We supply a dry injectable drug in 20 mm vials, packed with a diluent syringe. Nurses need a sterile, single-use vial adapter with a luer lock and a safety needle, to mix, draw up and inject with one device.

1. Volume: 5,000,000 a year.
2. Vial: 20 mm crimp neck to ISO 8362. The cap is 20.1 to 20.8 mm across and 7.5 mm deep; the stopper is 3 mm thick. Pushing the device on takes 60 N at most. The upturned vial must drain down to the stopper's inner face.
3. Syringe: 3 ml, with a male luer lock to ISO 80369-7.
4. Needle: 21 gauge, colour coded to ISO 6009, already fitted, with at least 32 mm free. It bears a 44 N pull. Staff may replace it with any ISO 80369-7 needle; that joint bears 35 N.
5. Liquid goes only to the vial while the vial is on, and only to the needle once it is off. No separate step may be needed, and both paths may never be open together.
6. The vial side must not part from the syringe side by a straight pull. Any turning effort stays below 250 N mm.
7. A hand may rest on the syringe with 5 N, 80 mm from the device's centre.
8. No drip at 3 bar, from 2 to 40 °C.
9. The needle is covered until use; uncovering takes 5 to 20 N. After use, one hand locks a cover over it with 15 N at most, reaching 2 mm or more past the point.
10. Only medical plastics and stainless steel may touch the drug; silicone oil is allowed. Sterilisation is by ethylene oxide.
11. As delivered: within 95 x 35 x 35 mm and 7 g.

**Design reasoning**

**Loads that set the sizes**

1. The worst load is the hand on the syringe with the vial upturned. The head tips over the far edge of its foot, 4.6 mm past the axis, and the near catch, 4.4 mm out, holds it: 5 N x 84.6 / 9.0 = 47 N. Other loads are 60 N on the cup, 35 N along the needle joint, 44 N on the needle tube and 3 bar inside.

**Two paths, one act**

2. Syringe and needle lie on one line, with the vial below it. The alternative is the vial cup ahead of the capped needle. Head and capped needle already take 80 mm, and an 18 mm cup makes 98 mm, over the 95 allowed.

3. A rotary plug stands where the two lines cross. One-way valves lose: filling the vial and injecting both push liquid out of the syringe, so they can't tell the two apart. A tap with its own lever is a separate step that can be forgotten. Here a key on the vial adapter holds the plug while the head turns 90°, so taking the vial off switches the valve.

4. The plug has a 1.2 mm hole to the vial and a groove 194° round its outside, 0.65 mm deep. The vial path shuts after about 29° of turn, and the needle path opens at about 75°, as the stem leaves its seal. For this the groove is shorter at the syringe port: with both ends alike the path would open at about 61°, the stem still sealed in the plug. Between hole and groove at least 2.8 mm of land remains.

5. The seal is a soft HDPE plug in a hard polycarbonate bore. An O-ring would put rubber in the drug. The plug is 5.1 mm across with 0.09 mm interference. With ±0.02 on each face, 0.05 to 0.13 remains. HDPE shrinks more than polycarbonate by about 0.0001 per °C, so cooling from 20 to 2 °C takes off only 0.01 mm. The same interference seals the plug on the adapter's tapered stem.

**Letting go of the vial**

6. Two claws on the adapter lie over two flanges on the head, so a straight pull does nothing. A flat bayonet would release with the stem still gripped in the plug. I put claws, flanges and ramps on a lead of 6 mm, so the quarter turn lifts the head 1.5 mm. The stem leaves its seal after about 1.25 mm, including 0.15 of play. The claws let go at about 85°. The key is 2.7 mm high, so it still drives the plug at the end of the turn.

7. Each claw is 5 mm wide and about 1.33 mm thick at its weakest height. Bending gives 47 N x 1.2 mm / 1.47 mm³ = 38 MPa; direct pull adds 7. Polycarbonate yields near 60 MPa, a margin of 1.3. This leaves out the notch at the groove's 0.35 mm corner radius; the peak there has to be worked out before release, and the claw thickened if it is too high.

**Gripping any 20 mm cap**

8. The cup has six spring fingers with barbs 19.3 mm across, which catch the cap by 0.4 to 0.75 mm a side. The barb seats slope, so a 7.5 mm deep cap has only 0.06 to 0.29 mm of end play over the whole range of diameters. The 30.4 mm flare guides the cap in.

9. The spike is 3.4 mm across and 9 mm long, with a closed point. Its two side eyes begin 3 mm below the roof, level with the stopper's inner face, so the upturned vial drains.

**A needle that is covered twice**

10. The needle has its own hub on a standard luer lock, since staff may change it. The tube is pressed into a 3 mm seat and bonded over the next 6 mm. The seat aims it and keeps the adhesive from the drug. Shear on the tube is 44 N / (π x 0.8 x 6 mm²) = 2.9 MPa.

11. The final cover is a hinged shield. A sliding sleeve would need at least 34 mm of length to cover a 32 mm needle and 2 mm more, and only 24 mm lies between the needle's free part and the valve's barrel. The shield's 2 mm bar is 0.08 mm tight in the hub's hook, so it stays where it is put. A sloping catch traps the needle, then two ears click behind ribs on the hub, so the click means locked.

12. Before use a closed cap sits in the hub. The shield lies close under it, 19° open, which keeps the packed height down.

**How each piece is formed**

- At 5 million a year the seven plastic pieces are injection moulded.
- Adapter, clear polycarbonate: steel reaches the barb seats through six windows in the roof. Two slides form the waist and the claw grooves.
- Housing, clear polycarbonate: straight pins form its bores; the gate is in the barrel's foot, away from the ports.
- Collar, clear polycarbonate: the thread round the male luer is a separate ring. In one piece with the housing it would need an unscrewing core; apart, with each thread start only 174° long, two straight cores do. The price is an ultrasonic weld. The seat is open underneath to clear the claws, so the weld runs three quarters round: 20.7 x 0.55 = 11.4 mm², or 3.1 MPa at 35 N.
- Plug, HDPE: slides form the hole, groove and neck.
- Hub, cap and shield, medical polypropylene: it bends at the snaps. Hook and keeper need slides; the shield opens along its channel.
- Needle: stainless 304 tube, cut and ground.

**Bought in**

- Drawn 0.8 mm tube with a 0.5 mm bore, epoxy, and medical silicone oil.

**Order of assembly**

1. Oil the plug and set it on the adapter's stem and key.
2. Weld the collar to the housing, on a mandrel that sets where the thread starts.
3. Press this head over the plug, a quarter turn off, and screw it under the claws. The plug's head snaps over a lip. Test with air.
4. Plasma-treat the hub, press in the needle, fill the well and cure it.
5. Fit the cap, then snap the shield's bar past the keeper into the hook.
6. Screw the needle unit into the collar; pack and sterilise.

**Check against the brief**

1. Volume: moulded pieces and stock tube suit 5 million; output to be tested on the line.
2. Vial: sizes met as drawn, but a 20.8 mm cap has only 0.04 mm of room at the top of the cup, so that fit is to be tested. Push-on force to be tested; I estimate a 50 N peak. The user must push on the cup, not the syringe.
3. Syringe port: met, 6% taper, 7.8 mm deep.
4. Needle: 36.2 mm free, met; green hub, its shade to be matched to ISO 6009; lock to ISO 80369-7 sizes for other needles, met. The 44 N and 35 N pulls are to be tested.
5. Paths: met at both ends of the turn, and never open together. Partly missed on the way: the needle path opens at about 75°, before the claws let go at about 85°. A still shorter groove would choke a head that is lifted off early: with 2° lost to the key's play, at 85° it has 0.28 mm² open, against 0.20 mm² in the needle. The last 10° stay a miss, since nothing turns the plug once the head is off, so the buyer must rule on them. Only friction holds the plug once the vial is off; there is no detent.
6. Straight pull: met at the claws; the barbs' hold on the vial is to be tested. Turning effort to be tested; I estimate a 200 N mm peak. The cup does not clamp the vial against turning, so the user holds the cup.
7. Hand on the syringe: to be tested; the claws have a worked margin of 1.3 before the twist, with the cup held and the notch left out. Sideways, as when the vial lies on its side, the need is missed: 5 N x 80 mm = 400 N mm is over the valve's estimated 200 N mm peak and can turn it, and a latch that held it would break the 250 N mm limit for a nurse who turns by the syringe. The directions for use warn against such a push, but that doesn't close the miss: the buyer must say which of the two needs gives way.
8. 3 bar: to be tested at both temperatures. The ±0.02 mm faces are closer than usual moulding, so the steel is tuned and each lot gauged.
9. Cap pull and locking force to be tested; I estimate 8 and 10 N. Reach past the point is about 2.8 mm, met.
10. Drug contact: only plastics and stainless steel, met if the polycarbonate and HDPE are bought in medical grades. Sterilisation to be tested.
11. Size 83 x 30.4 x 29 mm and 5.8 g, met.

There is no vent, so pressure in the vial rises as diluent goes in. What is left when the head comes off can spray drug from the stem, so the directions have the nurse draw the plunger back to where it began before the twist, which takes out as much as went in. A vent would need a second channel in the spike, whose wall is only 1.2 mm. If the shield is forced too far back, the hub's keeper gives. The bar may then slip out and leave a used needle bare, so a solid stop must catch the shield first. This is missed so far: beside the keeper a stop would stand about 7 mm from the pivot at most, and a push on the shield's end, 48 mm out, would load the 1 mm thick hook 48 / 7 - 1 = 5.9 times over. The stop's place and the hook's strength have to be worked out together.

**To do next**

1. Put the last 10° before the claws let go, and the sideways load on the syringe, to the buyer.
2. Work out the peak stress at the claws' notch, and the shield's stop with the hook that bears its load; the model below doesn't have the stop yet.
3. Try the groove, the stop and both directions, on the plunger and on the sideways push, on moulded samples; these and the buyer's rulings hold up its release.

design.py (build123d, millimetres) builds the pieces and their assembly, and ends with product, the parts list, where each made piece names the folder of its shop programs. Its other words: bodies: what moves as one, the first standing still; joins: how the copies of a body hold; joints: a tree, each at 0 in the pose drawn; after: joints that move first; holds_by: the pair that keeps a setting, or hand, or load; stops: copies that meet at the end of a range; followers: pushed along until they touch; order: each copy with the way it comes from, and how far; show: about six seconds of the product at work; stands: false if it is held, hung or bolted down; comes_out: pulls right out; pushed: stays until it is moved on; in_place: wound, tied or threaded where it sits; limbs: a latch, tab or flap that bends as part of its piece; yearly: how many are made in a year; spec: the ratings, loads, sizes and flows of such a product; turn: leaves its place by turning; lead: screwed in along its way; tolerances: datums, sizes and fits that matter, by piece.

FILE: design.py
"""Twist-off adapter for 20 mm vials, with a luer lock, a two-way valve and a safety needle."""
import math

from build123d import *


DRAFT, SHUT_OFF = math.tan(math.radians(0.6)), math.tan(math.radians(3))
PLAY = 0.15
AXIS_Z = 23.6  # the luers' axis above the rim
CUP_TURN = -15  # the first finger's place from the claws
TWIST, TWIST_LEAD = 90, 6  # the head unscrews from the adapter, and so lifts the plug off the stem

# Luer lock, ISO 80369-7
LUER_TAPER, LUER_TIP_D, LUER_MOUTH_D, LUER_LENGTH, LUER_DEPTH = 0.06, 3.96, 4.29, 7.6, 7.8
LUG_D, LUG_T, LUG_W, LUG_X, FLANK = 7.78, 1.05, 3.2, 0.25, math.tan(math.radians(12))
LOCK_D, LOCK_CREST_D, LOCK_LEAD = 8, 7, 5
LUER_SEAT = 5.9  # how far the cone wedges into the hub
DUCT_D = 1.2

# Adapter; its cup takes the 20 mm crimp cap of an ISO 8362 vial
CUP_R, WAIST_R, STEP_R, RIM_R, DECK_R, WALL = 11.7, 11.2, 13.9, 15.2, 8, 1.15
RIM_H, STEP_Z, WAIST_Z, ROOF_Z, ROOF_EDGE, DECK_Z = 2, 4.4, 7.2, 17.4, 1.5, 18
SLOTS, SLOT_W, SLOT_TOP = 6, 1.6, 15.7
BORE_R, BEAD, VIAL_CAP_H, ROOF_T = 10.5, 0.2, 7.5, 1.5
BARB_R, BARB_W, BARB_DROP, BARB_RAMP = 9.65, 2.8, 0.55, math.tan(math.radians(20))
CEILING_Z = ROOF_Z - ROOF_T
BARB_Z = CEILING_Z - VIAL_CAP_H
SPIKE_D, SPIKE_L, POINT_L, LUMEN_D = 3.4, 9, 3.5, 1
EYE_Z, EYE_W, EYE_L, EYE_WEB = CEILING_Z - 3, 1, 1.8, 0.4  # the eyes begin at the stopper's inner face
STEM_D, STEM_H, STEM_GRIP, STEM_LAND = 3.1, 5.1, 0.09, 1.4
KEY_L, KEY_W, KEY_H = 4.7, 1.2, 2.7  # the key leaves the plug as the teeth leave their stops
CLAW_X, CLAW_LIP_X, CLAW_W, CLAW_TOP = 6.7, 4, 5, 20.25
SCAR_R, SCAR_H = 3.3, 0.5

# Housing and plug, from the crossing of their axes
BARREL_D, BARREL_TOP, FOOT = 7.7, 3.9, ROOF_Z - AXIS_Z
INLET_X, INLET_D, THREAD_L, OUTLET_X = -12.4, 6.2, 3.6, 12.7
CONE_X = OUTLET_X - LUER_LENGTH
NECK_D, DISH_X, COLLAR_X, COLLAR_END, COLLAR_D = 5.4, 5.2, 7.3, 9.9, 10.1
TONGUE_D, TONGUE_L, TONGUE_LEAD, WELD_GRIP, FLASH_ROOM = 8.8, 0.6, 0.25, 0.4, 0.2  # ultrasonic shear joint, whose grip melts into the room ahead
RIDGE_ARC, RIDGE_CREST, RIDGE_ROOT = 174, 0.4, 0.7  # the thread draws any standard hub tight from 4.7 to 6.5 deep
FLANGE_R, FLANGE_T, TOOTH_R, TOOTH_H, RAMP_START = 4.8, 1.4, 6.1, 2.3, 50
PLUG_D, PLUG_SHOULDER = 5.1, 1.7
LIP_D, LIP_Z, LIP_H, HEAD_D = 4.3, 2.2, 0.8, 4.6
PLUG_GRIP, GROOVE_R, GROOVE_PAST, CHAMBER_D, RECESS_D = 0.09, 1.9, 0.6, 2, 2.5
KEYWAY_W, KEYWAY_H = KEY_W + PLAY, KEY_H + PLAY

# Hub, from its mouth
HUB_X = OUTLET_X - LUER_SEAT
RIDGE_X = HUB_X + LUG_X + LUG_T
BASE_D, SLEEVE_D, RING_D, DRUM_D, FRONT_D, HUB_FLAT = 6.5, 5.7, 8.7, 8.2, 9.2, 4.15
BASE_L, RING_X, DRUM_X, FRONT_X, HUB_END = 1.8, 8.8, 11.6, 15.8, 17.5
DETENT_Y, DETENT_L, DETENT_H = 4.8, 1.1, 6.6
SOCKET_D, SOCKET_X, POST_D, NOSE_D, NOSE_X = 7.1, 9.8, 5, 3.7, 21
WELL_D, WELL_L, SEAT_L, SEAT_GRIP = 2.2, 6, 3, 0.03  # the seat aims the cannula and keeps the adhesive from the drug
WELL_RINGS, WELL_KEY = [(4.4, 1), (2.6, 0.9)], 0.05
PIVOT_X, PIVOT_DROP, BAR_D, HOOK_R, HOOK_W = 12.2, 5.4, 2, 2, 4.2
BAR_GRIP, HOOK_MOUTH, HOOK_LIP = 0.08, 1.8, 1.5
KEEPER_X, KEEPER_DROP, KEEPER_END, KEEPER_T = 5.3, 3.9, (8.8, -6.1), 0.55

# Cannula, 21 gauge, and its cap
CANNULA_D, CANNULA_WALL, CANNULA_L = 0.8, 0.15, 45.2
BEVELS = [(12, 0), (33, 60), (33, -60)]  # slope, and its way in plan: the main grind and two side grinds
CANNULA_X = NOSE_X - WELL_L - SEAT_L
CAP_L, CAP_D, CAP_END_D, FLAT_X, FLAT_Z, FLAT_END_Z = 43.4, 8.3, 7, 6.5, 3.35, 2.9
SPIGOT_L, SPIGOT_D, CAP_BORE, CAP_WALL = 4.5, SOCKET_D - PLAY, 5.9, 0.6
SPIGOT_GRIP, GRIP_X, GRIP_W = 0.25, 15.2, 0.6

# Shield, as it lies along the cannula, from its pivot; a row is x, z and the radius of that corner
SHIELD_OPEN = 19
SHIELD_BACK, SHIELD_PAST = 127, 1.8  # it shuts a little past the level, so that the catch is sure to close
WIDE, NARROW, SHIELD_WALL, NECK_X = 5.8, 2, 0.9, (5.5, 15.5)
FLOOR_Z, FLOOR_T, SHIELD_L, END_Z, END_STEP = 2.6, 1, 48, 7.5, 0.7
PAD_T, BAR_L = 1.1, 7.2
PAD_LINE = [(1.6, -0.1), (7, -1, 30), (14.4, -3.5, 0.9), (17.3, 6, 15), (25.8, 10.3, 1), (31.5, 8.3)]
CHEEK_EDGE = [(12, 5, 1), (6.5, 9.3, 8), (-2.3, 10.1, 1.2), (0.2, 2.2), (1.2, -0.1)]
WALL_EDGE = [(SHIELD_L + END_STEP, 12.2, 3), (31.5, 8.7, 5)]
STUD_X, STUD_PITCH, STUD_D, STUD_H = (4.5, 7.8, 11.1), 3.2, 1.9, 0.5
RIB_X, RIB_T, RIB_TOP, BRACE_X, BRACE_TOP = (24.6, 33.2, 39.9), 0.55, 8.3, 6.1, 5.8
CATCH_X, CATCH_L = 28.4, 1.5
CATCH_T, CATCH_TOP, CATCH_ROOT, CATCH_KNEE, CATCH_TIP = 0.35, 9.7, 8.8, -0.5, 0.45
REST_X, REST_T, REST_TOP, SILL_Z = 8.2, 0.8, 3.7, 2
EAR_X, EAR_Y, EAR_TOP = -0.75, 4.2, 9
CHANNEL, CATCH_Z = NARROW - SHIELD_WALL, PIVOT_DROP + CANNULA_D / 2 + 0.85

FROM_BELOW = (Align.CENTER, Align.CENTER, Align.MIN)


def outline(rows, plane=Plane.XZ):
    """A face through the rows; a third number rounds that corner."""
    with BuildSketch(plane) as sketch:
        with BuildLine():
            Polyline([row[:2] for row in rows], close=True)
        make_face()
        for x, y, radius in (row for row in rows if len(row) > 2):
            fillet(sketch.vertices().sort_by_distance((x, y, 0))[0], radius)
    return sketch.sketch


def both_sides(rows):
    """The rows, and back along their mirror image."""
    return rows + [(x, -y, *radius) for x, y, *radius in reversed(rows)]


def two_starts(rows, lead, start, end):
    """Both starts of a right-hand thread about Z, between two angles; the rows are its section at 0 deg."""
    path = Edge.make_helix(lead, lead * (end - start) / 360, rows[0][0])
    ridge = Solid.sweep(outline(rows).face(), path, is_frenet=True)
    return [Location((0, 0, lead * start / 360), (0, 0, start + turn)) * ridge for turn in (0, 180)]


def luer_socket():
    """Half section of the ISO 80369-7 female cone, from its floor out to the mouth at x = 0."""
    mouth, lead_in = LUER_MOUTH_D / 2, 0.15
    return [(LUER_DEPTH, mouth - LUER_DEPTH * LUER_TAPER / 2), (lead_in, mouth - lead_in * LUER_TAPER / 2), (0, mouth + lead_in)]


def plug_radius(z):
    return PLUG_D / 2 - z * DRAFT


def stem_radius(height):
    return (STEM_D - height * LUER_TAPER) / 2


def cup_outside():
    """Half section from the rim over the stepped flare, the waist, the roof and the deck's well to the axis."""
    return [(RIM_R, 0, 0.6), (RIM_R, RIM_H, 1.1), (STEP_R, RIM_H + 0.1), (STEP_R, STEP_Z, 1), (STEP_R - 1.2, STEP_Z + 0.1, 0.5),
            (WAIST_R, WAIST_Z, 0.8), (CUP_R, WAIST_Z + 1.1, 1), (CUP_R, ROOF_Z, ROOF_EDGE), (DECK_R + 0.3, ROOF_Z), (DECK_R, DECK_Z, 0.4),
            (TOOTH_R + 2 * PLAY, DECK_Z), (TOOTH_R + PLAY, ROOF_Z), (0, ROOF_Z)]


def cup_inside():
    """Half section from the axis over the ceiling, the bore and the lead-in to the rim."""
    return [(0, CEILING_Z), (TOOTH_R + 0.3, CEILING_Z), (DECK_R - 0.6, ROOF_Z - WALL), (BORE_R - VIAL_CAP_H * DRAFT, ROOF_Z - WALL, 0.4), (BORE_R, BARB_Z - 0.4),
            (BORE_R - BEAD, WAIST_Z + 0.3), (BORE_R - BEAD, WAIST_Z - 0.4), (STEP_R - 2, STEP_Z - 1, 0.8), (STEP_R - WALL - 0.05, STEP_Z - 1.2, 0.3),
            (STEP_R - WALL, RIM_H - 1.1, 0.6), (RIM_R - WALL - 0.2, 0.7), (RIM_R - WALL, 0)]


def on_each_finger(rows):
    """The rows turned round the cup, in the middle of each finger only."""
    bay = outline([(y, z) for z, y in both_sides([(0, BARB_W / 2 - BARB_Z * SHUT_OFF), (AXIS_Z, BARB_W / 2 + (AXIS_Z - BARB_Z) * SHUT_OFF)])], Plane.YZ)
    with BuildPart() as one:
        revolve(outline(rows), Axis.Z)
        extrude(bay, RIM_R, dir=(1, 0, 0), mode=Mode.INTERSECT)
    return [one.part.rotate(Axis.Z, CUP_TURN + k * 360 / SLOTS) for k in range(SLOTS)]


def barb_windows():
    # A window in the roof over each barb, for the steel that forms it
    rise = DECK_Z - BARB_Z
    return on_each_finger([(BARB_R, BARB_Z - BARB_DROP), (BORE_R, BARB_Z), (BORE_R + rise * DRAFT, DECK_Z), (BARB_R - rise * SHUT_OFF, DECK_Z)])


def claw_groove():
    # The groove under a claw's lip: it rises with the thread, and runs out through the deck
    slope = TWIST_LEAD / (math.pi * (FLANGE_R + CLAW_LIP_X))
    with BuildPart() as groove:
        for y in (-CLAW_W / 2, 2 * RIM_R):
            top, near, far = ROOF_Z + FLANGE_T + PLAY + y * slope, CLAW_LIP_X - 0.1 - y * DRAFT, FLANGE_R + PLAY + y * DRAFT
            add(outline([(near, ROOF_Z), (far, ROOF_Z, 0.3), (far, top, 0.35), (near, top)], Plane.XZ.offset(-y)))
        loft(ruled=True)
    return groove.part


def lumen():
    # Half section of the bore through stem and spike, which ends between the eyes
    floor = EYE_Z - EYE_L
    return outline([(0, floor), (LUMEN_D / 2, floor), (LUMEN_D / 2 + (AXIS_Z - floor) * DRAFT, AXIS_Z), (0, AXIS_Z)])


def make_adapter():
    with BuildPart() as adapter:
        revolve(outline(cup_outside() + cup_inside()), Axis.Z)
        # Slots that leave six spring fingers
        foot = SLOT_W / 2 + SLOT_TOP * DRAFT
        slot = outline([(-foot, -1), (foot, -1), (SLOT_W / 2, SLOT_TOP, 0.7), (-SLOT_W / 2, SLOT_TOP, 0.7)], Plane.XZ.offset(DECK_R))
        for k in range(SLOTS):
            extrude(slot.rotate(Axis.Z, CUP_TURN + k * 360 / SLOTS), RIM_R, mode=Mode.SUBTRACT)
        # Barbs, whose sloping seats close under the vial's cap
        tip, lead_r = BARB_Z - BARB_DROP - 0.2, BORE_R + 0.1
        add(on_each_finger([(BARB_R, BARB_Z), (BARB_R, tip), (lead_r, tip - (lead_r - BARB_R) / BARB_RAMP), (STEP_R - 1.7, STEP_Z - 1),
                            (BORE_R + 0.3, WAIST_Z), (BORE_R + 0.3, BARB_Z)]))
        add(barb_windows(), mode=Mode.SUBTRACT)
        # Spike with a closed point and a slotted eye in each side
        point = CEILING_Z - SPIKE_L
        revolve(outline([(0, point), (0.05, point), (SPIKE_D / 2 - 0.08, point + POINT_L, 4), (SPIKE_D / 2, CEILING_Z, 0.6),
                         (SPIKE_D - 0.5, CEILING_Z), (SPIKE_D - 0.5, ROOF_Z), (0, ROOF_Z)]), Axis.Z)
        with BuildPart(mode=Mode.SUBTRACT):
            with BuildSketch(Plane.XY.offset(EYE_Z).reverse()):
                with GridLocations(0, SPIKE_D + EYE_WEB, 1, 2):
                    SlotOverall(SPIKE_D, EYE_W, rotation=90)
            extrude(amount=SPIKE_L, taper=-0.6)
        # Tapered stem, the key that turns the plug, and the lumen
        revolve(outline([(0, ROOF_Z), (stem_radius(0), ROOF_Z), (stem_radius(STEM_H - 0.3), ROOF_Z + STEM_H - 0.3),
                         (stem_radius(STEM_H) - 0.15, ROOF_Z + STEM_H), (0, ROOF_Z + STEM_H)]), Axis.Z)
        with BuildSketch(Plane.XY.offset(ROOF_Z)):
            Circle(KEY_L / 2)
            Rectangle(KEY_W, 2 * KEY_L, mode=Mode.INTERSECT)
        extrude(amount=KEY_H, taper=0.5)
        revolve(lumen(), Axis.Z, mode=Mode.SUBTRACT)
        # A pocket for the scar of the housing's gate, whichever way round the head goes on
        with BuildSketch(Plane.XY.offset(ROOF_Z - SCAR_H)):
            with PolarLocations(SCAR_R, 2, start_angle=100):
                SlotOverall(3.2, 1.5, rotation=90)
        extrude(amount=SCAR_H, taper=-10, mode=Mode.SUBTRACT)
        # Two claws over the housing's flanges
        claw = outline([(CLAW_LIP_X, ROOF_Z), (DECK_R - 1, ROOF_Z), (DECK_R - 1, DECK_Z), (CLAW_X, DECK_Z), (CLAW_X - 1, CLAW_TOP, 1.3), (CLAW_LIP_X, CLAW_TOP)])
        for turn in (0, 180):
            extrude(claw.rotate(Axis.Z, turn), CLAW_W / 2, both=True)
        # Two ramps, up which the housing's teeth ride
        ramp = [(FLANGE_R + PLAY, -2), (TOOTH_R + 1.2, -2), (TOOTH_R + 0.35, 0), (FLANGE_R + PLAY + 0.1, 0)]
        with BuildPart():
            with Locations(Location((0, 0, ROOF_Z), (0, 0, RAMP_START))):
                add(two_starts(ramp, TWIST_LEAD, -3, TWIST + 20))
            with Locations((0, 0, ROOF_Z - 0.1)):
                Box(2 * (CLAW_X - 1), 2 * DECK_R, DECK_R, align=FROM_BELOW, mode=Mode.INTERSECT)
        add([claw_groove().rotate(Axis.Z, turn) for turn in (0, 180)], mode=Mode.SUBTRACT)
    return adapter.part


def flank(x, width):
    """The plan of a right-hand thread's flank where it crosses the top at x."""
    return [(x - y * FLANK, y) for y in (-width / 2, width / 2)]


def valve_bore():
    # Half section of the plug's seat, and of the lip that keeps it
    grip, head = PLUG_GRIP / 2, HEAD_D / 2 + PLAY
    return outline([(0, FOOT), (plug_radius(FOOT) + 0.2, FOOT), (plug_radius(FOOT + 0.5) - grip, FOOT + 0.5),
                    (plug_radius(PLUG_SHOULDER) - grip, PLUG_SHOULDER), (LIP_D / 2, LIP_Z + 0.2), (LIP_D / 2, LIP_Z + LIP_H),
                    (head, LIP_Z + LIP_H), (head + 0.05, BARREL_TOP), (0, BARREL_TOP)])


def make_housing():
    barrel, cone_r, floor = BARREL_D / 2, (LUER_TIP_D + LUER_LENGTH * LUER_TAPER) / 2, COLLAR_X - TONGUE_L - FLASH_ROOM
    with BuildPart() as housing:
        # Dished back of the lock's collar, with a seat for the threaded ring; underneath it clears the claws
        revolve(outline([(0, NECK_D / 2), (barrel + 0.45, NECK_D / 2, 0.4), (DISH_X, COLLAR_D / 2, 1), (COLLAR_X, COLLAR_D / 2), (COLLAR_X, TONGUE_D / 2),
                         (floor, TONGUE_D / 2), (floor, LOCK_D / 2), (CONE_X + 1, LOCK_D / 2, 0.3),
                         (CONE_X, cone_r + 0.25, 0.4), (CONE_X, 0), (0, 0)]), Axis.X)
        with Locations((0, 0, -INLET_D)):
            Box(2 * COLLAR_END, COLLAR_D, INLET_D, mode=Mode.SUBTRACT)
        # Valve barrel, syringe port and ISO 80369-7 male cone
        revolve(outline([(0, FOOT), (barrel, FOOT), (barrel, BARREL_TOP, 0.5), (0, BARREL_TOP)]), Axis.Z)
        revolve(outline([(INLET_X, 0), (OUTLET_X, 0), (OUTLET_X, LUER_TIP_D / 2, 0.15), (CONE_X, cone_r), (0, cone_r), (0, INLET_D / 2), (INLET_X, INLET_D / 2)]), Axis.X)
        # Thread of the ISO 80369-7 female lock: right hand, two starts, running out
        with BuildPart():
            root, crest = INLET_D / 2 - 0.2, LUG_D / 2
            start = Plane((INLET_X + 0.4 - LOCK_LEAD / 2, 0, 0), x_dir=(0, 0, -1), z_dir=(1, 0, 0))
            ridge = outline([(-0.8, -root), (0.8, -root), (0.35, -crest), (-0.35, -crest)], Plane(start.origin, x_dir=(1, 0, 0), z_dir=(0, -1, 0)))
            add(sweep(ridge, start * Edge.make_helix(LOCK_LEAD, 1.02 * LOCK_LEAD, root), is_frenet=True).rotate(Axis.X, 180))
            revolve(outline([(INLET_X, 0), (INLET_X, crest + 0.2), (INLET_X + THREAD_L / 2, crest + 0.2), (INLET_X + THREAD_L, root + 0.1), (INLET_X + THREAD_L, 0)]),
                    Axis.X, mode=Mode.INTERSECT)
        # Two helical flanges, whose flats pass the claws after the twist; the tooth on each rides a ramp and stops both ways
        with BuildPart():
            with Locations((0, 0, FOOT)):
                add(two_starts([(barrel - 0.5, -2), (FLANGE_R, -2), (FLANGE_R, FLANGE_T, 0.1), (barrel - 0.5, FLANGE_T)], TWIST_LEAD, -75, RAMP_START))
            revolve(outline([(0, FOOT), (FLANGE_R - 0.2, FOOT), (FLANGE_R + 2, FOOT + 2), (0, FOOT + 2)]), Axis.Z, mode=Mode.INTERSECT)
            Box(2 * TOOTH_R, BARREL_D - 0.1, 2 * AXIS_Z, mode=Mode.INTERSECT)
            side = [(barrel, 0), (barrel, CLAW_W / 2, PLAY), (2 * TOOTH_R, CLAW_W / 2)]
            tooth = outline(side + [(y, x, *radius) for x, y, *radius in reversed(side)], Plane.XY)
            with BuildSketch(Plane.XY.offset(FOOT)):
                with PolarLocations(0, 2):
                    add(tooth)
                Circle(TOOTH_R, mode=Mode.INTERSECT)
            extrude(amount=TOOTH_H)
            with Locations(Location((0, 0, FOOT), (0, 0, RAMP_START))):
                add(two_starts([(barrel, -1), (TOOTH_R + 1, -1), (TOOTH_R + 1, 0), (barrel, 0)], TWIST_LEAD, -5, 20), mode=Mode.SUBTRACT)
        revolve(valve_bore(), Axis.Z, mode=Mode.SUBTRACT)
        # Female cone; the ducts to the plug
        socket = [(INLET_X + x, r) for x, r in luer_socket()]
        revolve(outline([(INLET_X, 0), (OUTLET_X, 0), (OUTLET_X, DUCT_D / 2 + OUTLET_X * DRAFT), (0, DUCT_D / 2), (socket[0][0], DUCT_D / 2 + 0.1), *socket]),
                Axis.X, mode=Mode.SUBTRACT)
    return housing.part


def make_collar():
    # The threaded ring of the ISO 80369-7 male lock is moulded apart and welded on, as no core here unscrews at its pitch
    seam, end, tongue = COLLAR_X - RIDGE_X, COLLAR_END - RIDGE_X, (TONGUE_D + WELD_GRIP) / 2
    with BuildPart() as collar:
        revolve(outline([(LOCK_D / 2, seam - TONGUE_L), (tongue - TONGUE_LEAD, seam - TONGUE_L), (tongue, seam - TONGUE_L + TONGUE_LEAD), (tongue, seam),
                         (COLLAR_D / 2, seam), (COLLAR_D / 2, end, 0.4), (LOCK_D / 2, end)]), Axis.Z)
        root, crest = LOCK_D / 2 + 0.1, LOCK_CREST_D / 2
        add(two_starts([(crest, 0), (root, 0), (root, RIDGE_ROOT), (crest, RIDGE_CREST)], LOCK_LEAD, -RIDGE_ARC / 2, RIDGE_ARC / 2))
        split(bisect_by=Plane.XY.offset(end), keep=Keep.BOTTOM)
    return collar.part


def plug_groove():
    # The plan of the groove that joins both ports after the twist; it is shorter at the syringe port, which it meets as the stem leaves its seal
    with BuildSketch() as groove:
        Rectangle(PLUG_D, 2 * PLUG_D, align=(Align.MIN, Align.CENTER))
        with Locations((-GROOVE_PAST, 0)):
            Rectangle(PLUG_D, PLUG_D, align=(Align.MIN, Align.MIN))
        with Locations((-GROOVE_R, 0)):
            SlotOverall(4 * GROOVE_R, 2 * GROOVE_R, mode=Mode.SUBTRACT)
    return groove.sketch


def make_plug():
    neck, head_z, duct = LIP_D / 2 - 0.1, LIP_Z + LIP_H + PLAY, DUCT_D / 2
    land = STEM_H - STEM_LAND
    socket = [(stem_radius(h) + gap, FOOT + h)
              for h, gap in ((STEM_H + 2 * PLAY, -STEM_GRIP / 2), (land, -STEM_GRIP / 2), (land - 0.3, PLAY / 2), (0.6, PLAY / 2))]
    with BuildPart() as plug:
        # Sealing land, neck and snap head; inside, a recess, the chamber, and the socket with the ring that seals on the stem
        revolve(outline([(plug_radius(FOOT), FOOT), (plug_radius(PLUG_SHOULDER - 0.1), PLUG_SHOULDER - 0.1), (neck, LIP_Z + 0.1), (neck, head_z),
                         (HEAD_D / 2, head_z), (HEAD_D / 2, head_z + 0.25), (neck, BARREL_TOP), (RECESS_D / 2 + 0.05, BARREL_TOP),
                         (RECESS_D / 2, PLUG_SHOULDER, 0.3), (0, PLUG_SHOULDER), (0, duct + 0.2), (CHAMBER_D / 2 - 0.05, duct + 0.2, 0.1),
                         (CHAMBER_D / 2, socket[0][1]), *socket, (STEM_D / 2 + PLAY, FOOT)]), Axis.Z)
        # Hole to the syringe port, groove, and slot for the adapter's key
        Cylinder(duct, PLUG_D, rotation=(0, -90, 0), align=FROM_BELOW, mode=Mode.SUBTRACT)
        extrude(plug_groove(), duct, both=True, mode=Mode.SUBTRACT)
        with Locations((0, 0, FOOT)):
            Box(KEYWAY_W, 2 * PLUG_D, 2 * KEYWAY_H, mode=Mode.SUBTRACT)
    return plug.part


def well():
    """Half section of the adhesive's well, from its mouth down to the cannula's seat at x = 0; two rings key the adhesive in."""
    mouth = WELL_D / 2
    rings = [row for x, r in WELL_RINGS for row in ((x, r), (x - 0.2, r + WELL_KEY))]
    return [(WELL_L, mouth), *rings, (0.6, mouth - 0.3), (0, CANNULA_D / 2 + 0.05)]


def post():
    """Half section of the hub's post, which carries the cannula and stops the shield."""
    return outline([(SOCKET_X - 0.2, 0), (SOCKET_X - 0.2, POST_D / 2), (NOSE_X, NOSE_D / 2, 0.15), (NOSE_X, 0)])


def make_hub():
    seat, shoulder = (CANNULA_D - SEAT_GRIP) / 2, CANNULA_D / 2 - 0.1
    with BuildPart() as hub:
        revolve(outline([(0, 0), (0, BASE_D / 2), (BASE_L, BASE_D / 2), (BASE_L + 0.3, SLEEVE_D / 2), (RING_X, SLEEVE_D / 2, 0.4),
                         (RING_X + 0.1, RING_D / 2, 0.5), (DRUM_X, RING_D / 2), (DRUM_X + 0.2, DRUM_D / 2), (FRONT_X - 0.5, DRUM_D / 2, 1),
                         (FRONT_X, FRONT_D / 2, 0.4), (HUB_END, FRONT_D / 2, 0.3), (HUB_END, 0)]), Axis.X)
        # Flats that the shield's ears pass, and side pads that end in the detent ribs
        Box(3 * NOSE_X, 2 * HUB_FLAT, 2 * FRONT_D, mode=Mode.INTERSECT)
        pad = [(RING_X + 0.5, HUB_FLAT), (DRUM_X, HUB_FLAT), (DRUM_X + 0.25, DETENT_Y, 0.1), (DRUM_X + DETENT_L, HUB_FLAT - 0.2)]
        extrude(outline(both_sides(pad), Plane.XY), DETENT_H / 2, both=True)
        # Lugs of the ISO 80369-7 female lock, slanted to the collar's thread
        with BuildPart():
            lug = outline(flank(LUG_X + LUG_T, LUG_W) + flank(LUG_X, LUG_W)[::-1], Plane.XY.offset(1))
            for turn in (0, 180):
                add(extrude(lug, LUG_D, dir=(0, 0, 1), mode=Mode.PRIVATE).rotate(Axis.X, turn))
            Cylinder(LUG_D / 2, RING_X, rotation=(0, 90, 0), align=FROM_BELOW, mode=Mode.INTERSECT)
        # Hinge hook, open to the rear, and the sloping keeper that the bar snaps past
        with BuildSketch(Plane.XZ):
            with Locations((PIVOT_X, -PIVOT_DROP)):
                Circle(HOOK_R)
                Rectangle(2 * HOOK_R, HOOK_R + 0.2, align=(Align.CENTER, Align.MIN))
                Polygon((0, 0), (-HOOK_LIP, 0), (-HOOK_LIP, 0.45 - HOOK_R), (-0.6, 0.1 - HOOK_R), align=None)
                Circle((BAR_D - BAR_GRIP) / 2, mode=Mode.SUBTRACT)
                throat = [(0, HOOK_MOUTH / 2), (-0.6, HOOK_MOUTH / 2), (-HOOK_LIP, BAR_D / 2 + 0.1), (-HOOK_LIP, HOOK_R + 1), (-HOOK_R - 1, HOOK_R + 1)]
                Polygon(*both_sides(throat), align=None, mode=Mode.SUBTRACT)
            with Locations((KEEPER_X, 0)):
                Rectangle(KEEPER_T + 0.1, KEEPER_DROP + 0.1, align=(Align.MIN, Align.MAX))
            SlotArc(Edge.make_line((KEEPER_X, -KEEPER_DROP), KEEPER_END), KEEPER_T)
        extrude(amount=HOOK_W / 2, both=True)
        # Socket for the cap, round the cannula's post
        revolve(outline([(SOCKET_X, 0), (SOCKET_X, SOCKET_D / 2 - 0.1, 0.3), (HUB_END - SPIGOT_L, SOCKET_D / 2), (HUB_END - 0.3, SOCKET_D / 2),
                         (HUB_END, SOCKET_D / 2 + 0.2), (HUB_END, 0)]), Axis.X, mode=Mode.SUBTRACT)
        revolve(post(), Axis.X)
        # Three ribs that grip the cap's spigot near its thin end
        crest, wall = (SPIGOT_D - SPIGOT_GRIP) / 2, SOCKET_D / 2 + 0.1
        rib = outline([(SOCKET_X - 0.2, crest), (GRIP_X, crest), (GRIP_X + 0.8, wall), (SOCKET_X - 0.2, wall)])
        for turn in (60, 180, 300):
            extrude(rib.rotate(Axis.X, turn), GRIP_W / 2, both=True)
        # Female cone, duct, the cannula's seat and the well for its adhesive
        revolve(outline([(0, 0), (NOSE_X, 0), *[(NOSE_X - WELL_L + x, r) for x, r in well()], (CANNULA_X + SEAT_L - 0.2, seat), (CANNULA_X, seat),
                         (CANNULA_X, shoulder), (CANNULA_X - 0.5, shoulder), (RING_X, DUCT_D), *luer_socket()]), Axis.X, mode=Mode.SUBTRACT)
    return hub.part


def make_adhesive():
    # The cured bead in the hub's plasma-treated well
    with BuildPart() as bead:
        revolve(outline([(r, z) for z, r in (*well(), (0, CANNULA_D / 2), (WELL_L, CANNULA_D / 2))]), Axis.Z)
    return bead.part


def make_cannula():
    with BuildPart() as cannula:
        with BuildSketch(Plane.YZ):
            Circle(CANNULA_D / 2)
            Circle(CANNULA_D / 2 - CANNULA_WALL, mode=Mode.SUBTRACT)
        extrude(amount=CANNULA_L)
        for slope, way in BEVELS:
            split(bisect_by=Plane((CANNULA_L, 0, CANNULA_D / 2), z_dir=Vector(0, 0, 1).rotate(Axis.Y, -slope).rotate(Axis.Z, way)))
    return cannula.part


def make_cap():
    spigot, end = SPIGOT_D / 2, CAP_L - CAP_WALL
    with BuildPart() as cap:
        revolve(outline([(-SPIGOT_L, 0), (-SPIGOT_L, spigot - 0.2), (0.6 - SPIGOT_L, spigot), (0, spigot), (0, CAP_D / 2),
                         (CAP_L, CAP_END_D / 2, 0.5), (CAP_L, 0)]), Axis.X)
        # Two flats, which run out in a scallop
        flats = [(-SPIGOT_L, CAP_D), (FLAT_X - 0.5, CAP_D / 2 + 0.1), (FLAT_X + 2, FLAT_Z, 4), (CAP_L - 0.2, FLAT_END_Z, 0.6), (CAP_L + 0.3, FLAT_END_Z - 0.5)]
        extrude(outline(both_sides(flats)), CAP_D, both=True, mode=Mode.INTERSECT)
        with BuildPart(mode=Mode.SUBTRACT):
            revolve(outline([(-SPIGOT_L, 0), (-SPIGOT_L, CAP_BORE / 2), (end, CAP_BORE / 2 - (end + SPIGOT_L) * DRAFT), (end, 0)]), Axis.X)
            inside = [(-SPIGOT_L, CAP_BORE), (FLAT_X + 1, FLAT_Z - CAP_WALL), (CAP_L, FLAT_END_Z - CAP_WALL)]
            extrude(outline(both_sides(inside)), CAP_D, both=True, mode=Mode.INTERSECT)
    return cap.part


def shield_plan(inset, lean, end):
    """Wide at the hub and narrow along the cannula; the sides lean out by lean for each mm of height."""
    with BuildPart() as plan:
        for z in (-5, 13):
            out = (z - FLOOR_Z) * lean - inset
            wide, narrow, (x0, x1) = WIDE + out, NARROW + out, (x - inset / 3 for x in NECK_X)
            with BuildSketch(Plane.XY.offset(z)):
                with BuildLine():
                    Polyline((-4, 0), (-4, wide), (x0, wide))
                    Bezier((x0, wide), ((x0 + x1) / 2, wide), ((x0 + x1) / 2, narrow), (x1, narrow))
                    Polyline((x1, narrow), (end + z * lean, narrow), (end + z * lean, 0))
                    mirror(about=Plane.XZ)
                make_face()
        loft(ruled=True)
    return plan.part


def pad_strip():
    """The side view of the thumb pad, and of the finger guard that runs on from it."""
    under = outline([*PAD_LINE, (PAD_LINE[-1][0], -10), (PAD_LINE[0][0], -10)], Plane.XY)
    with BuildSketch(Plane.XZ) as strip:
        with BuildLine():
            add([edge for edge in under.edges() if edge.bounding_box().min.Y > -9])
            offset(amount=PAD_T / 2)
        make_face()
    return strip.sketch


def catch_window():
    """The room under the catch, down through the floor."""
    with BuildPart() as window:
        for z in (FLOOR_Z - 0.5, CATCH_TOP):
            depth = CATCH_TOP - z
            with BuildSketch(Plane.XY.offset(z)):
                with Locations((CATCH_X, -CHANNEL - 0.08 - depth * DRAFT)):
                    Rectangle(CATCH_L + 0.05 + 2 * depth * SHUT_OFF, CHANNEL + CATCH_TIP + depth * (DRAFT + SHUT_OFF), align=(Align.CENTER, Align.MIN))
        loft()
        top = CATCH_ROOT + 0.1
        under = [(-NARROW, 0), (NARROW, 0), (NARROW, CATCH_Z), (CATCH_TIP, CATCH_Z), (CATCH_TIP - CATCH_T / 2, CATCH_Z + 0.4), (CATCH_KNEE - CATCH_T / 2, top), (-NARROW, top)]
        extrude(outline(under, Plane.YZ), SHIELD_L, dir=(1, 0, 0), mode=Mode.INTERSECT)
    return window.part


def cross_rib(x, thickness, rows):
    """A rib across the shield, with draft; a row is z and y of its one side."""
    with BuildPart() as rib:
        extrude(outline([(y, z) for z, y in both_sides(rows)], Plane.YZ.offset(x)), thickness, both=True)
        wedge = [(z, thickness / 2 + (RIB_TOP - z) * DRAFT) for z in (-2, RIB_TOP + 1)]
        extrude(outline([(x + half, z) for z, half in both_sides(wedge)]), 2 * WIDE, both=True, mode=Mode.INTERSECT)
    return rib.part


def make_shield():
    floor, root, apex, bend, peak, tail = FLOOR_Z + FLOOR_T, PAD_LINE[0], *PAD_LINE[2:]
    with BuildPart() as shield:
        # Cheeks, which stand on the pad
        add(shield_plan(0, -DRAFT, SHIELD_L))
        extrude(outline([*PAD_LINE[:4], peak[:2], *CHEEK_EDGE]), 2 * WIDE, both=True, mode=Mode.INTERSECT)
        # Channel, ahead of the guard
        with BuildPart():
            top = NARROW + 10 * DRAFT
            extrude(outline([(-NARROW, FLOOR_Z, 0.7), (NARROW, FLOOR_Z, 0.7), (top, FLOOR_Z + 10), (-top, FLOOR_Z + 10)], Plane.YZ), 2 * SHIELD_L)
            side = [(SHIELD_L - 0.1, FLOOR_Z - 0.1, 1), (SHIELD_L, END_Z), (SHIELD_L + END_STEP, END_Z), *WALL_EDGE, peak, bend, apex[:2], (tail[0], FLOOR_Z - 0.1)]
            extrude(outline(side), WIDE, both=True, mode=Mode.INTERSECT)
        # Thumb pad and finger guard, whose wings taper into the channel's walls
        with BuildPart():
            extrude(pad_strip(), WIDE + 0.1, both=True)
            wing = [(0, WIDE + 1), (peak[0] + 0.3, WIDE + 1), (peak[0] + 1, NARROW + 1.2, 3), (tail[0], NARROW - 0.2)]
            extrude(outline(both_sides(wing), Plane.XY), 15, both=True, mode=Mode.INTERSECT)
        # Room for hub and cannula
        with BuildPart(mode=Mode.SUBTRACT):
            extrude(outline([(-5, root[1]), *PAD_LINE[:4], peak[:2], (peak[0], 14), (-5, 14)]), WIDE, both=True)
            extrude(pad_strip(), WIDE, both=True, mode=Mode.SUBTRACT)
            with Locations((SHIELD_L / 2, 0, floor)):
                Box(SHIELD_L, 2 * WIDE, 10, align=FROM_BELOW)
            add(shield_plan(SHIELD_WALL, DRAFT, SHIELD_L - FLOOR_T), mode=Mode.INTERSECT)
        with Locations((SHIELD_L, 0, END_Z + 1.1)):
            Box(4, 2 * CHANNEL, 5, align=FROM_BELOW, mode=Mode.SUBTRACT)
        # Saddle between the wings, in which the cap lies as delivered
        with Locations(Location((0, 0, 0), (0, -SHIELD_OPEN, 0)) * Location((peak[0], 0, PIVOT_DROP))):
            Cylinder(CAP_D / 2 + PLAY, 16, rotation=(0, 90, 0), mode=Mode.SUBTRACT)
        # Pivot bar between two hangers
        with BuildPart():
            extrude(outline([(0, BAR_D / 2), (0, -BAR_D / 2), (HOOK_R + 0.6, -1.1), (BRACE_X, -0.9), (BRACE_X, 0.6), (HOOK_R, 1.3)]), BAR_L / 2, both=True)
            with Locations((0, 0, 0.3)):
                Box(3 * BRACE_X, HOOK_W + 2 * PLAY, BAR_D, align=FROM_BELOW, mode=Mode.SUBTRACT)
        Box(2 * (HOOK_R + 2 * PLAY), HOOK_W + 2 * PLAY, 2 * BAR_D, mode=Mode.SUBTRACT)
        Cylinder(BAR_D / 2, BAR_L, rotation=(90, 0, 0))
        # Studs for the thumb
        ball = (STUD_D**2 / 4 + STUD_H**2) / (2 * STUD_H)
        for x in STUD_X:
            point, normal = shield.part.find_intersection_points(Axis((x, 0, -10), (0, 0, 1)))[0]
            with Locations(Plane(point + normal * (STUD_H - ball), x_dir=(0, 1, 0), z_dir=normal)):
                with GridLocations(STUD_PITCH, 0, 3, 1):
                    Sphere(ball, arc_size1=15, align=None)
        # Rest under the thumb, which stops the shut shield on the hub's post
        with BuildPart():
            add(cross_rib(REST_X, REST_T, [(-1.5, WIDE), (REST_TOP, WIDE)]))
            add(shield_plan(SHIELD_WALL / 2, 0, SHIELD_L), mode=Mode.INTERSECT)
            add(revolve(post(), Axis.X, mode=Mode.PRIVATE).moved(Location((-PIVOT_X, 0, PIVOT_DROP))).rotate(Axis.Y, SHIELD_PAST), mode=Mode.SUBTRACT)
        # Ribs that centre the cannula, and a brace between the cheeks, whose hidden sill takes a push on the shield's end to the hub
        rib = [(floor - 0.2, CHANNEL + 0.2), (RIB_TOP, CHANNEL + 0.2),
               (RIB_TOP - 1.3, CANNULA_D / 2 + 0.13), (floor + 0.1, CANNULA_D / 2 + 0.1)]
        brace = [(-0.7, WIDE - 0.5), (BRACE_TOP, WIDE - 0.5), (BRACE_TOP - 0.5, EAR_Y + 0.1), (SILL_Z, EAR_Y)]
        add([cross_rib(x, RIB_T, rib) for x in RIB_X] + [cross_rib(BRACE_X, RIB_T, brace)])
        # A window in the floor, and over it the catch, which slopes out of the wall and traps the cannula before the ears click
        add(catch_window(), mode=Mode.SUBTRACT)
        catch = [(-CHANNEL - 0.1, CATCH_TOP), (CATCH_KNEE + 0.05, CATCH_ROOT, 2), (CATCH_TIP, CATCH_Z), (CATCH_TIP - CATCH_T + 0.05, CATCH_Z + 0.1),
                 (CATCH_KNEE - CATCH_T, CATCH_ROOT, 0.25), (-CHANNEL - 0.2, CATCH_ROOT)]
        extrude(outline(catch, Plane.YZ.offset(CATCH_X)), CATCH_L / 2, both=True)
        # Ears that click behind the hub's ribs: 45 deg to enter, 60 deg to hold
        with BuildPart():
            rise = WIDE - SHIELD_WALL + 0.15 - EAR_Y
            for side in (1, -1):
                ear = [(EAR_X - rise, side * (EAR_Y + rise)), (EAR_X, side * EAR_Y, 0.1), (EAR_X + rise / math.tan(math.radians(60)), side * (EAR_Y + rise))]
                extrude(outline(ear, Plane.XY), EAR_TOP, dir=(0, 0, 1))
            extrude(outline([CHEEK_EDGE[0][:2], *CHEEK_EDGE[1:]]), WIDE, both=True, mode=Mode.INTERSECT)
    return shield.part


if __name__ == "__main__":
    head = Location((0, 0, AXIS_Z))
    needle = head * Location((HUB_X, 0, 0))
    assembly = Compound(children=[
        Location((0, 0, 0)) * make_adapter(),  # Adapter-1
        head * make_plug(),  # Plug-1
        head * make_housing(),  # Housing-1
        head * Plane((RIDGE_X, 0, 0), x_dir=(0, 0, 1), z_dir=(1, 0, 0)).location * make_collar(),  # Collar-1
        needle * make_hub(),  # Hub-1
        needle * Location((CANNULA_X, 0, 0)) * make_cannula(),  # Cannula-1
        needle * Location((NOSE_X - WELL_L, 0, 0), (0, 90, 0)) * make_adhesive(),  # Adhesive-1
        needle * Location((HUB_END, 0, 0)) * make_cap(),  # Cap-1
        needle * Location((PIVOT_X, 0, -PIVOT_DROP), (0, SHIELD_OPEN, 0)) * make_shield(),  # Shield-1
    ])

CENTRE = [0, 0, AXIS_Z]
PIVOT = [HUB_X + PIVOT_X, 0, AXIS_Z - PIVOT_DROP]
SYRINGE = [INLET_X + 1, 0, AXIS_Z]
LIFT, UNCAP, UNSCREW, SHUT = 45, 52, 120, -SHIELD_OPEN - SHIELD_PAST
FIT = [-0.02, 0.02]  # the band of a stopcock's seats: both valve seals keep 0.05 to 0.13, and the cones stay within ISO 80369-7
RISE = TWIST_LEAD * TWIST / 360
RING_H = STEM_H - STEM_LAND / 2


def on_shield(x, y, z):
    """Where a point of the shield lies as delivered."""
    return list(Vector(PIVOT) + Vector(x, y, z).rotate(Axis.Y, SHIELD_OPEN))


product = {
    "name": "20 mm vial adapter with luer lock and safety needle",
    "yearly": 5000000,
    "pieces": {
        "Adapter": {"folder": "adapter", "material": "PC", "finish": "clear"},
        "Plug": {"folder": "plug", "material": "HDPE", "finish": "white plastic"},  # oiled with silicone
        "Housing": {"folder": "housing", "material": "PC", "finish": "clear"},
        "Collar": {"folder": "collar", "material": "PC", "finish": "clear"},
        "Hub": {"folder": "hub", "material": "PP medical", "finish": "#20b886 plastic"},
        "Cannula": {"folder": "cannula", "material": "stainless steel 304", "finish": "stainless steel"},  # hard drawn and siliconised
        "Adhesive": {"folder": "adhesive", "material": "cast epoxy", "finish": "white plastic"},  # cured by UV light
        "Cap": {"folder": "cap", "material": "PP medical", "finish": "translucent #f0eeec plastic"},
        "Shield": {"folder": "shield", "material": "PP medical", "finish": "clear #ee9fd2 plastic"},
    },
    "bodies": {"adapter": ["Adapter-1"], "plug": ["Plug-1"], "head": ["Housing-1", "Collar-1"], "needle": ["Hub-1", "Cannula-1", "Adhesive-1"],
               "cap": ["Cap-1"], "shield": ["Shield-1"]},
    "joins": [["Collar-1", "Housing-1", "weld"], ["Adhesive-1", "Hub-1", "glue"], ["Adhesive-1", "Cannula-1", "glue"], ["Cannula-1", "Hub-1", "press"]],
    "joints": [
        {"name": "lift", "type": "slide", "on": "adapter", "moves": "plug", "at": CENTRE, "axis": [0, 0, 1], "range": [0, LIFT],
         "after": {"twist": TWIST}, "comes_out": True, "holds_by": "hand"},  # the twist drives it as far as RISE, where the stem is free
        {"name": "twist", "type": "hinge", "on": "plug", "moves": "head", "at": CENTRE, "axis": [0, 0, 1], "range": [0, TWIST],
         "holds_by": ["Plug-1", "Housing-1"]},
        {"name": "needle", "type": "screw", "on": "head", "moves": "needle", "at": CENTRE, "axis": [1, 0, 0], "pitch": LOCK_LEAD,
         "range": [0, UNSCREW], "comes_out": True, "holds_by": ["Hub-1", "Housing-1"]},
        {"name": "cap", "type": "slide", "on": "needle", "moves": "cap", "at": CENTRE, "axis": [1, 0, 0], "range": [0, UNCAP],
         "comes_out": True, "holds_by": ["Cap-1", "Hub-1"]},  # it can also be turned in the ribs
        {"name": "shield", "type": "hinge", "on": "needle", "moves": "shield", "at": PIVOT, "axis": [0, 1, 0], "range": [SHUT, SHIELD_BACK],
         "after": {"twist": TWIST, "lift": LIFT, "cap": UNCAP}, "holds_by": ["Shield-1", "Hub-1"]},  # it opens part way before; once shut it stays locked
    ],
    "limbs": [{"name": "catch", "of": "Shield-1", "box": [[CATCH_X - CATCH_L, 0.05 - CHANNEL, PIVOT_DROP], [CATCH_X + CATCH_L, CHANNEL - 0.2, CATCH_TOP + 0.2]],
               "at": on_shield(CATCH_X, 0.05 - CHANNEL, CATCH_TOP - CATCH_T / 2),
               "axis": list(Vector(-1, 0, 0).rotate(Axis.Y, SHIELD_OPEN)), "range": [0, 18]}],
    "followers": [{"joint": "catch", "between": ["Shield-1", "Cannula-1"], "toward": -1},
                  {"joint": "lift", "between": ["Housing-1", "Adapter-1"], "pushed": True}],
    # Swung back, the shield meets the hub's keeper; if forced, this gives, and the housing's foot stops it 16 deg later
    "stops": [{"joint": "twist", "at": 0, "between": ["Housing-1", "Adapter-1"]}, {"joint": "twist", "at": TWIST, "between": ["Housing-1", "Adapter-1"]},
              {"joint": "shield", "at": SHUT, "between": ["Shield-1", "Hub-1"]}, {"joint": "shield", "at": SHIELD_BACK, "between": ["Shield-1", "Hub-1"]}],
    "order": [
        {"put": ["Adapter-1"]},
        {"put": ["Plug-1"], "from": [0, 0, 1], "travel": 10},
        {"group": "head", "steps": [{"put": ["Housing-1"]}, {"put": ["Collar-1"], "from": [1, 0, 0], "travel": 8}]},
        {"put": ["@head"], "path": [[0, 0, RISE], [0, 0, 15]], "lead": TWIST_LEAD, "at": CENTRE},
        {"group": "needle", "steps": [
            {"put": ["Hub-1"]},
            {"put": ["Cannula-1"], "from": [1, 0, 0], "travel": 12},
            {"put": ["Adhesive-1"], "in_place": "poured"},
            {"put": ["Cap-1"], "from": [1, 0, 0], "travel": UNCAP},
            {"put": ["Shield-1"], "turn": {"at": PIVOT, "axis": [0, 1, 0], "angle": 60}, "path": [[-2.1, 0, 0], [-3.5, 0, -14]]}]},
        {"put": ["@needle"], "path": [[LOCK_LEAD * UNSCREW / 360, 0, 0], [8, 0, 0]], "lead": LOCK_LEAD, "at": CENTRE},
    ],
    "show": [{"move": {"twist": TWIST}, "seconds": 1.2}, {"move": {"lift": LIFT}, "seconds": 1}, {"move": {"shield": 90}, "seconds": 1},
             {"move": {"cap": UNCAP}, "seconds": 1.2}, {"move": {"shield": SHUT}, "seconds": 1.4}],
    "stands": False,  # it is held in the hand, or sits on its vial
    "tolerances": {
        "Housing": {"features": [{"at": [0, plug_radius(-2) - PLUG_GRIP / 2, -2], "size": FIT},
                                 {"at": [INLET_X + 1, (LUER_MOUTH_D - LUER_TAPER) / 2, 0], "size": FIT},
                                 {"at": [OUTLET_X - 1, (LUER_TIP_D + LUER_TAPER) / 2, 0], "size": FIT}]},
        "Plug": {"features": [{"at": [0, plug_radius(-2), -2], "size": FIT},
                              {"at": [0, stem_radius(RING_H) - STEM_GRIP / 2, FOOT + RING_H], "size": FIT}]},
        "Adapter": {"features": [{"at": [0, stem_radius(RING_H), ROOF_Z + RING_H], "size": FIT}]},
        "Hub": {"features": [{"at": [1, (LUER_MOUTH_D - LUER_TAPER) / 2, 0], "size": FIT},
                             {"at": [CANNULA_X + 1, (CANNULA_D - SEAT_GRIP) / 2, 0], "size": FIT},
                             {"at": [PIVOT_X + (BAR_D - BAR_GRIP) / 2, 0, -PIVOT_DROP], "size": FIT}]},
        "Shield": {"features": [{"at": [-BAR_D / 2, 0, 0], "size": FIT}]},
    },
    "spec": {
        "size": [83, 30.4, 29], "grams": 5.8, "bar": 3, "range_c": [2, 40], "meets": ["water"],
        "mates": [["Housing-1", "luer female lock"], ["Housing-1", "luer male lock"], ["Hub-1", "luer female lock"]],
        "wetted": ["Adapter-1", "Plug-1", "Housing-1", "Hub-1", "Cannula-1"],
        "flows": [
            {"of": "water", "bar": 3, "in": SYRINGE, "out": [0, 0, EYE_Z + 1], "open": {"twist": 0}, "shut": {"twist": TWIST}, "bore": 1},
            {"of": "water", "bar": 3, "in": SYRINGE, "out": [HUB_X + CANNULA_X + CANNULA_L - 4, 0, AXIS_Z], "open": {"twist": TWIST}, "shut": {"twist": 0}, "bore": 0.45}],
        "loads": [{"on": "Adapter-1", "newtons": 60, "way": [0, 0, -1], "at": [0, 1 - DECK_R, DECK_Z]},
                  {"on": "Housing-1", "newtons": 5, "way": [0, 0, -1], "at": [-80, 0, AXIS_Z]},  # a hand resting on the syringe's end
                  {"on": "Hub-1", "newtons": 35, "way": [1, 0, 0], "at": [HUB_X + RING_X, 0, AXIS_Z + SLEEVE_D / 2]},
                  {"on": "Cannula-1", "newtons": 44, "way": [1, 0, 0], "at": [HUB_X + NOSE_X + 10, 0, AXIS_Z]},
                  {"on": "Shield-1", "newtons": 15, "way": [0, 0, 1], "at": on_shield(STUD_X[2], 0, -3)},
                  {"joint": "twist", "newton_metres": 0.25}, {"in": "Housing-1", "bar": 3}],
        "acts": [
            {"act": "luer lock: snug the needle", "joint": "needle", "from": 45, "to": 0, "grip": "Hub-1", "at": [HUB_X + RING_X + 1, -HUB_FLAT, AXIS_Z],
             "hold": "Housing-1", "by": [["Hub-1", "Housing-1"], ["Hub-1", "Collar-1"]], "curve": [[45, 2], [22, 5], [10, 45], [0, 90]], "source": "worked"},
            {"act": "spike the vial", "mate": "vial with a 20 mm crimp cap", "grip": "Adapter-1", "at": [0, -DECK_R, DECK_Z],
             "by": ["stopper rubber", "crimp cap on the barbs"], "curve": [[0, 0], [1.5, 35], [2, 25], [5, 45], [6, 30], [9, 30], [9.5, 15], [10, 50]], "source": "usual"},
            {"act": "luer lock: screw on the syringe", "mate": "luer male lock", "grip": "Housing-1", "at": [-8, -INLET_D / 2, AXIS_Z],
             "by": ["the syringe's cone and collar"], "curve": [[0, 2], [200, 6], [240, 100]], "source": "usual"},
            {"act": "syringe plunger", "mate": "syringe 3 ml", "grip": "Housing-1", "at": [-8, -INLET_D / 2, AXIS_Z],
             "by": ["back pressure of the air in the vial"], "curve": [[0, 0], [1, 4], [40, 10]], "source": "usual"},
            {"act": "twist the valve", "joint": "twist", "from": 0, "to": TWIST, "grip": "Housing-1", "at": [-10, -INLET_D / 2, AXIS_Z],
             "hold": "Adapter-1", "by": [["Plug-1", "Housing-1"]], "source": "worked",
             "curve": [[0, 0], [3, 140], [8, 110], [12, 140], [80, 110], [87, 110], [TWIST, 200]]},  # the second hump draws the stem
            {"act": "take the head off the adapter", "joint": "lift", "from": RISE, "to": 6, "grip": "Housing-1", "at": [0, -BARREL_D / 2, AXIS_Z],
             "hold": "Adapter-1", "by": ["the head's weight"], "curve": [[RISE, 0.04], [6, 0.04]], "source": "worked"},
            {"act": "swing the shield back", "joint": "shield", "from": 0, "to": 100, "grip": "Shield-1", "at": on_shield(42, -NARROW, 6),
             "hold": "Hub-1", "by": [["Shield-1", "Hub-1"]], "curve": [[0, 0], [2, 0.16], [100, 0.13]], "source": "worked"},
            {"act": "pull off the cap", "joint": "cap", "from": 0, "to": UNCAP, "grip": "Cap-1", "at": [HUB_X + HUB_END + CAP_L / 2, 0, AXIS_Z + FLAT_Z - 0.2],
             "hold": "Hub-1", "by": [["Cap-1", "Hub-1"]], "curve": [[0, 0], [0.1, 8], [1.6, 5], [2.4, 0], [UNCAP, 0]], "source": "worked"},
            {"act": "lock the shield", "joint": "shield", "from": 100, "to": SHUT, "grip": "Shield-1", "at": on_shield(STUD_X[2], 0, -3),
             "hold": "Hub-1", "by": [["Shield-1", "Hub-1"], ["Shield-1", "Cannula-1"]],
             "curve": [[100, 0.5], [-10, 0.5], [-14, 5], [-17, 7], [-19, 0.5], [SHUT, 10]], "source": "worked"}],
    },
}
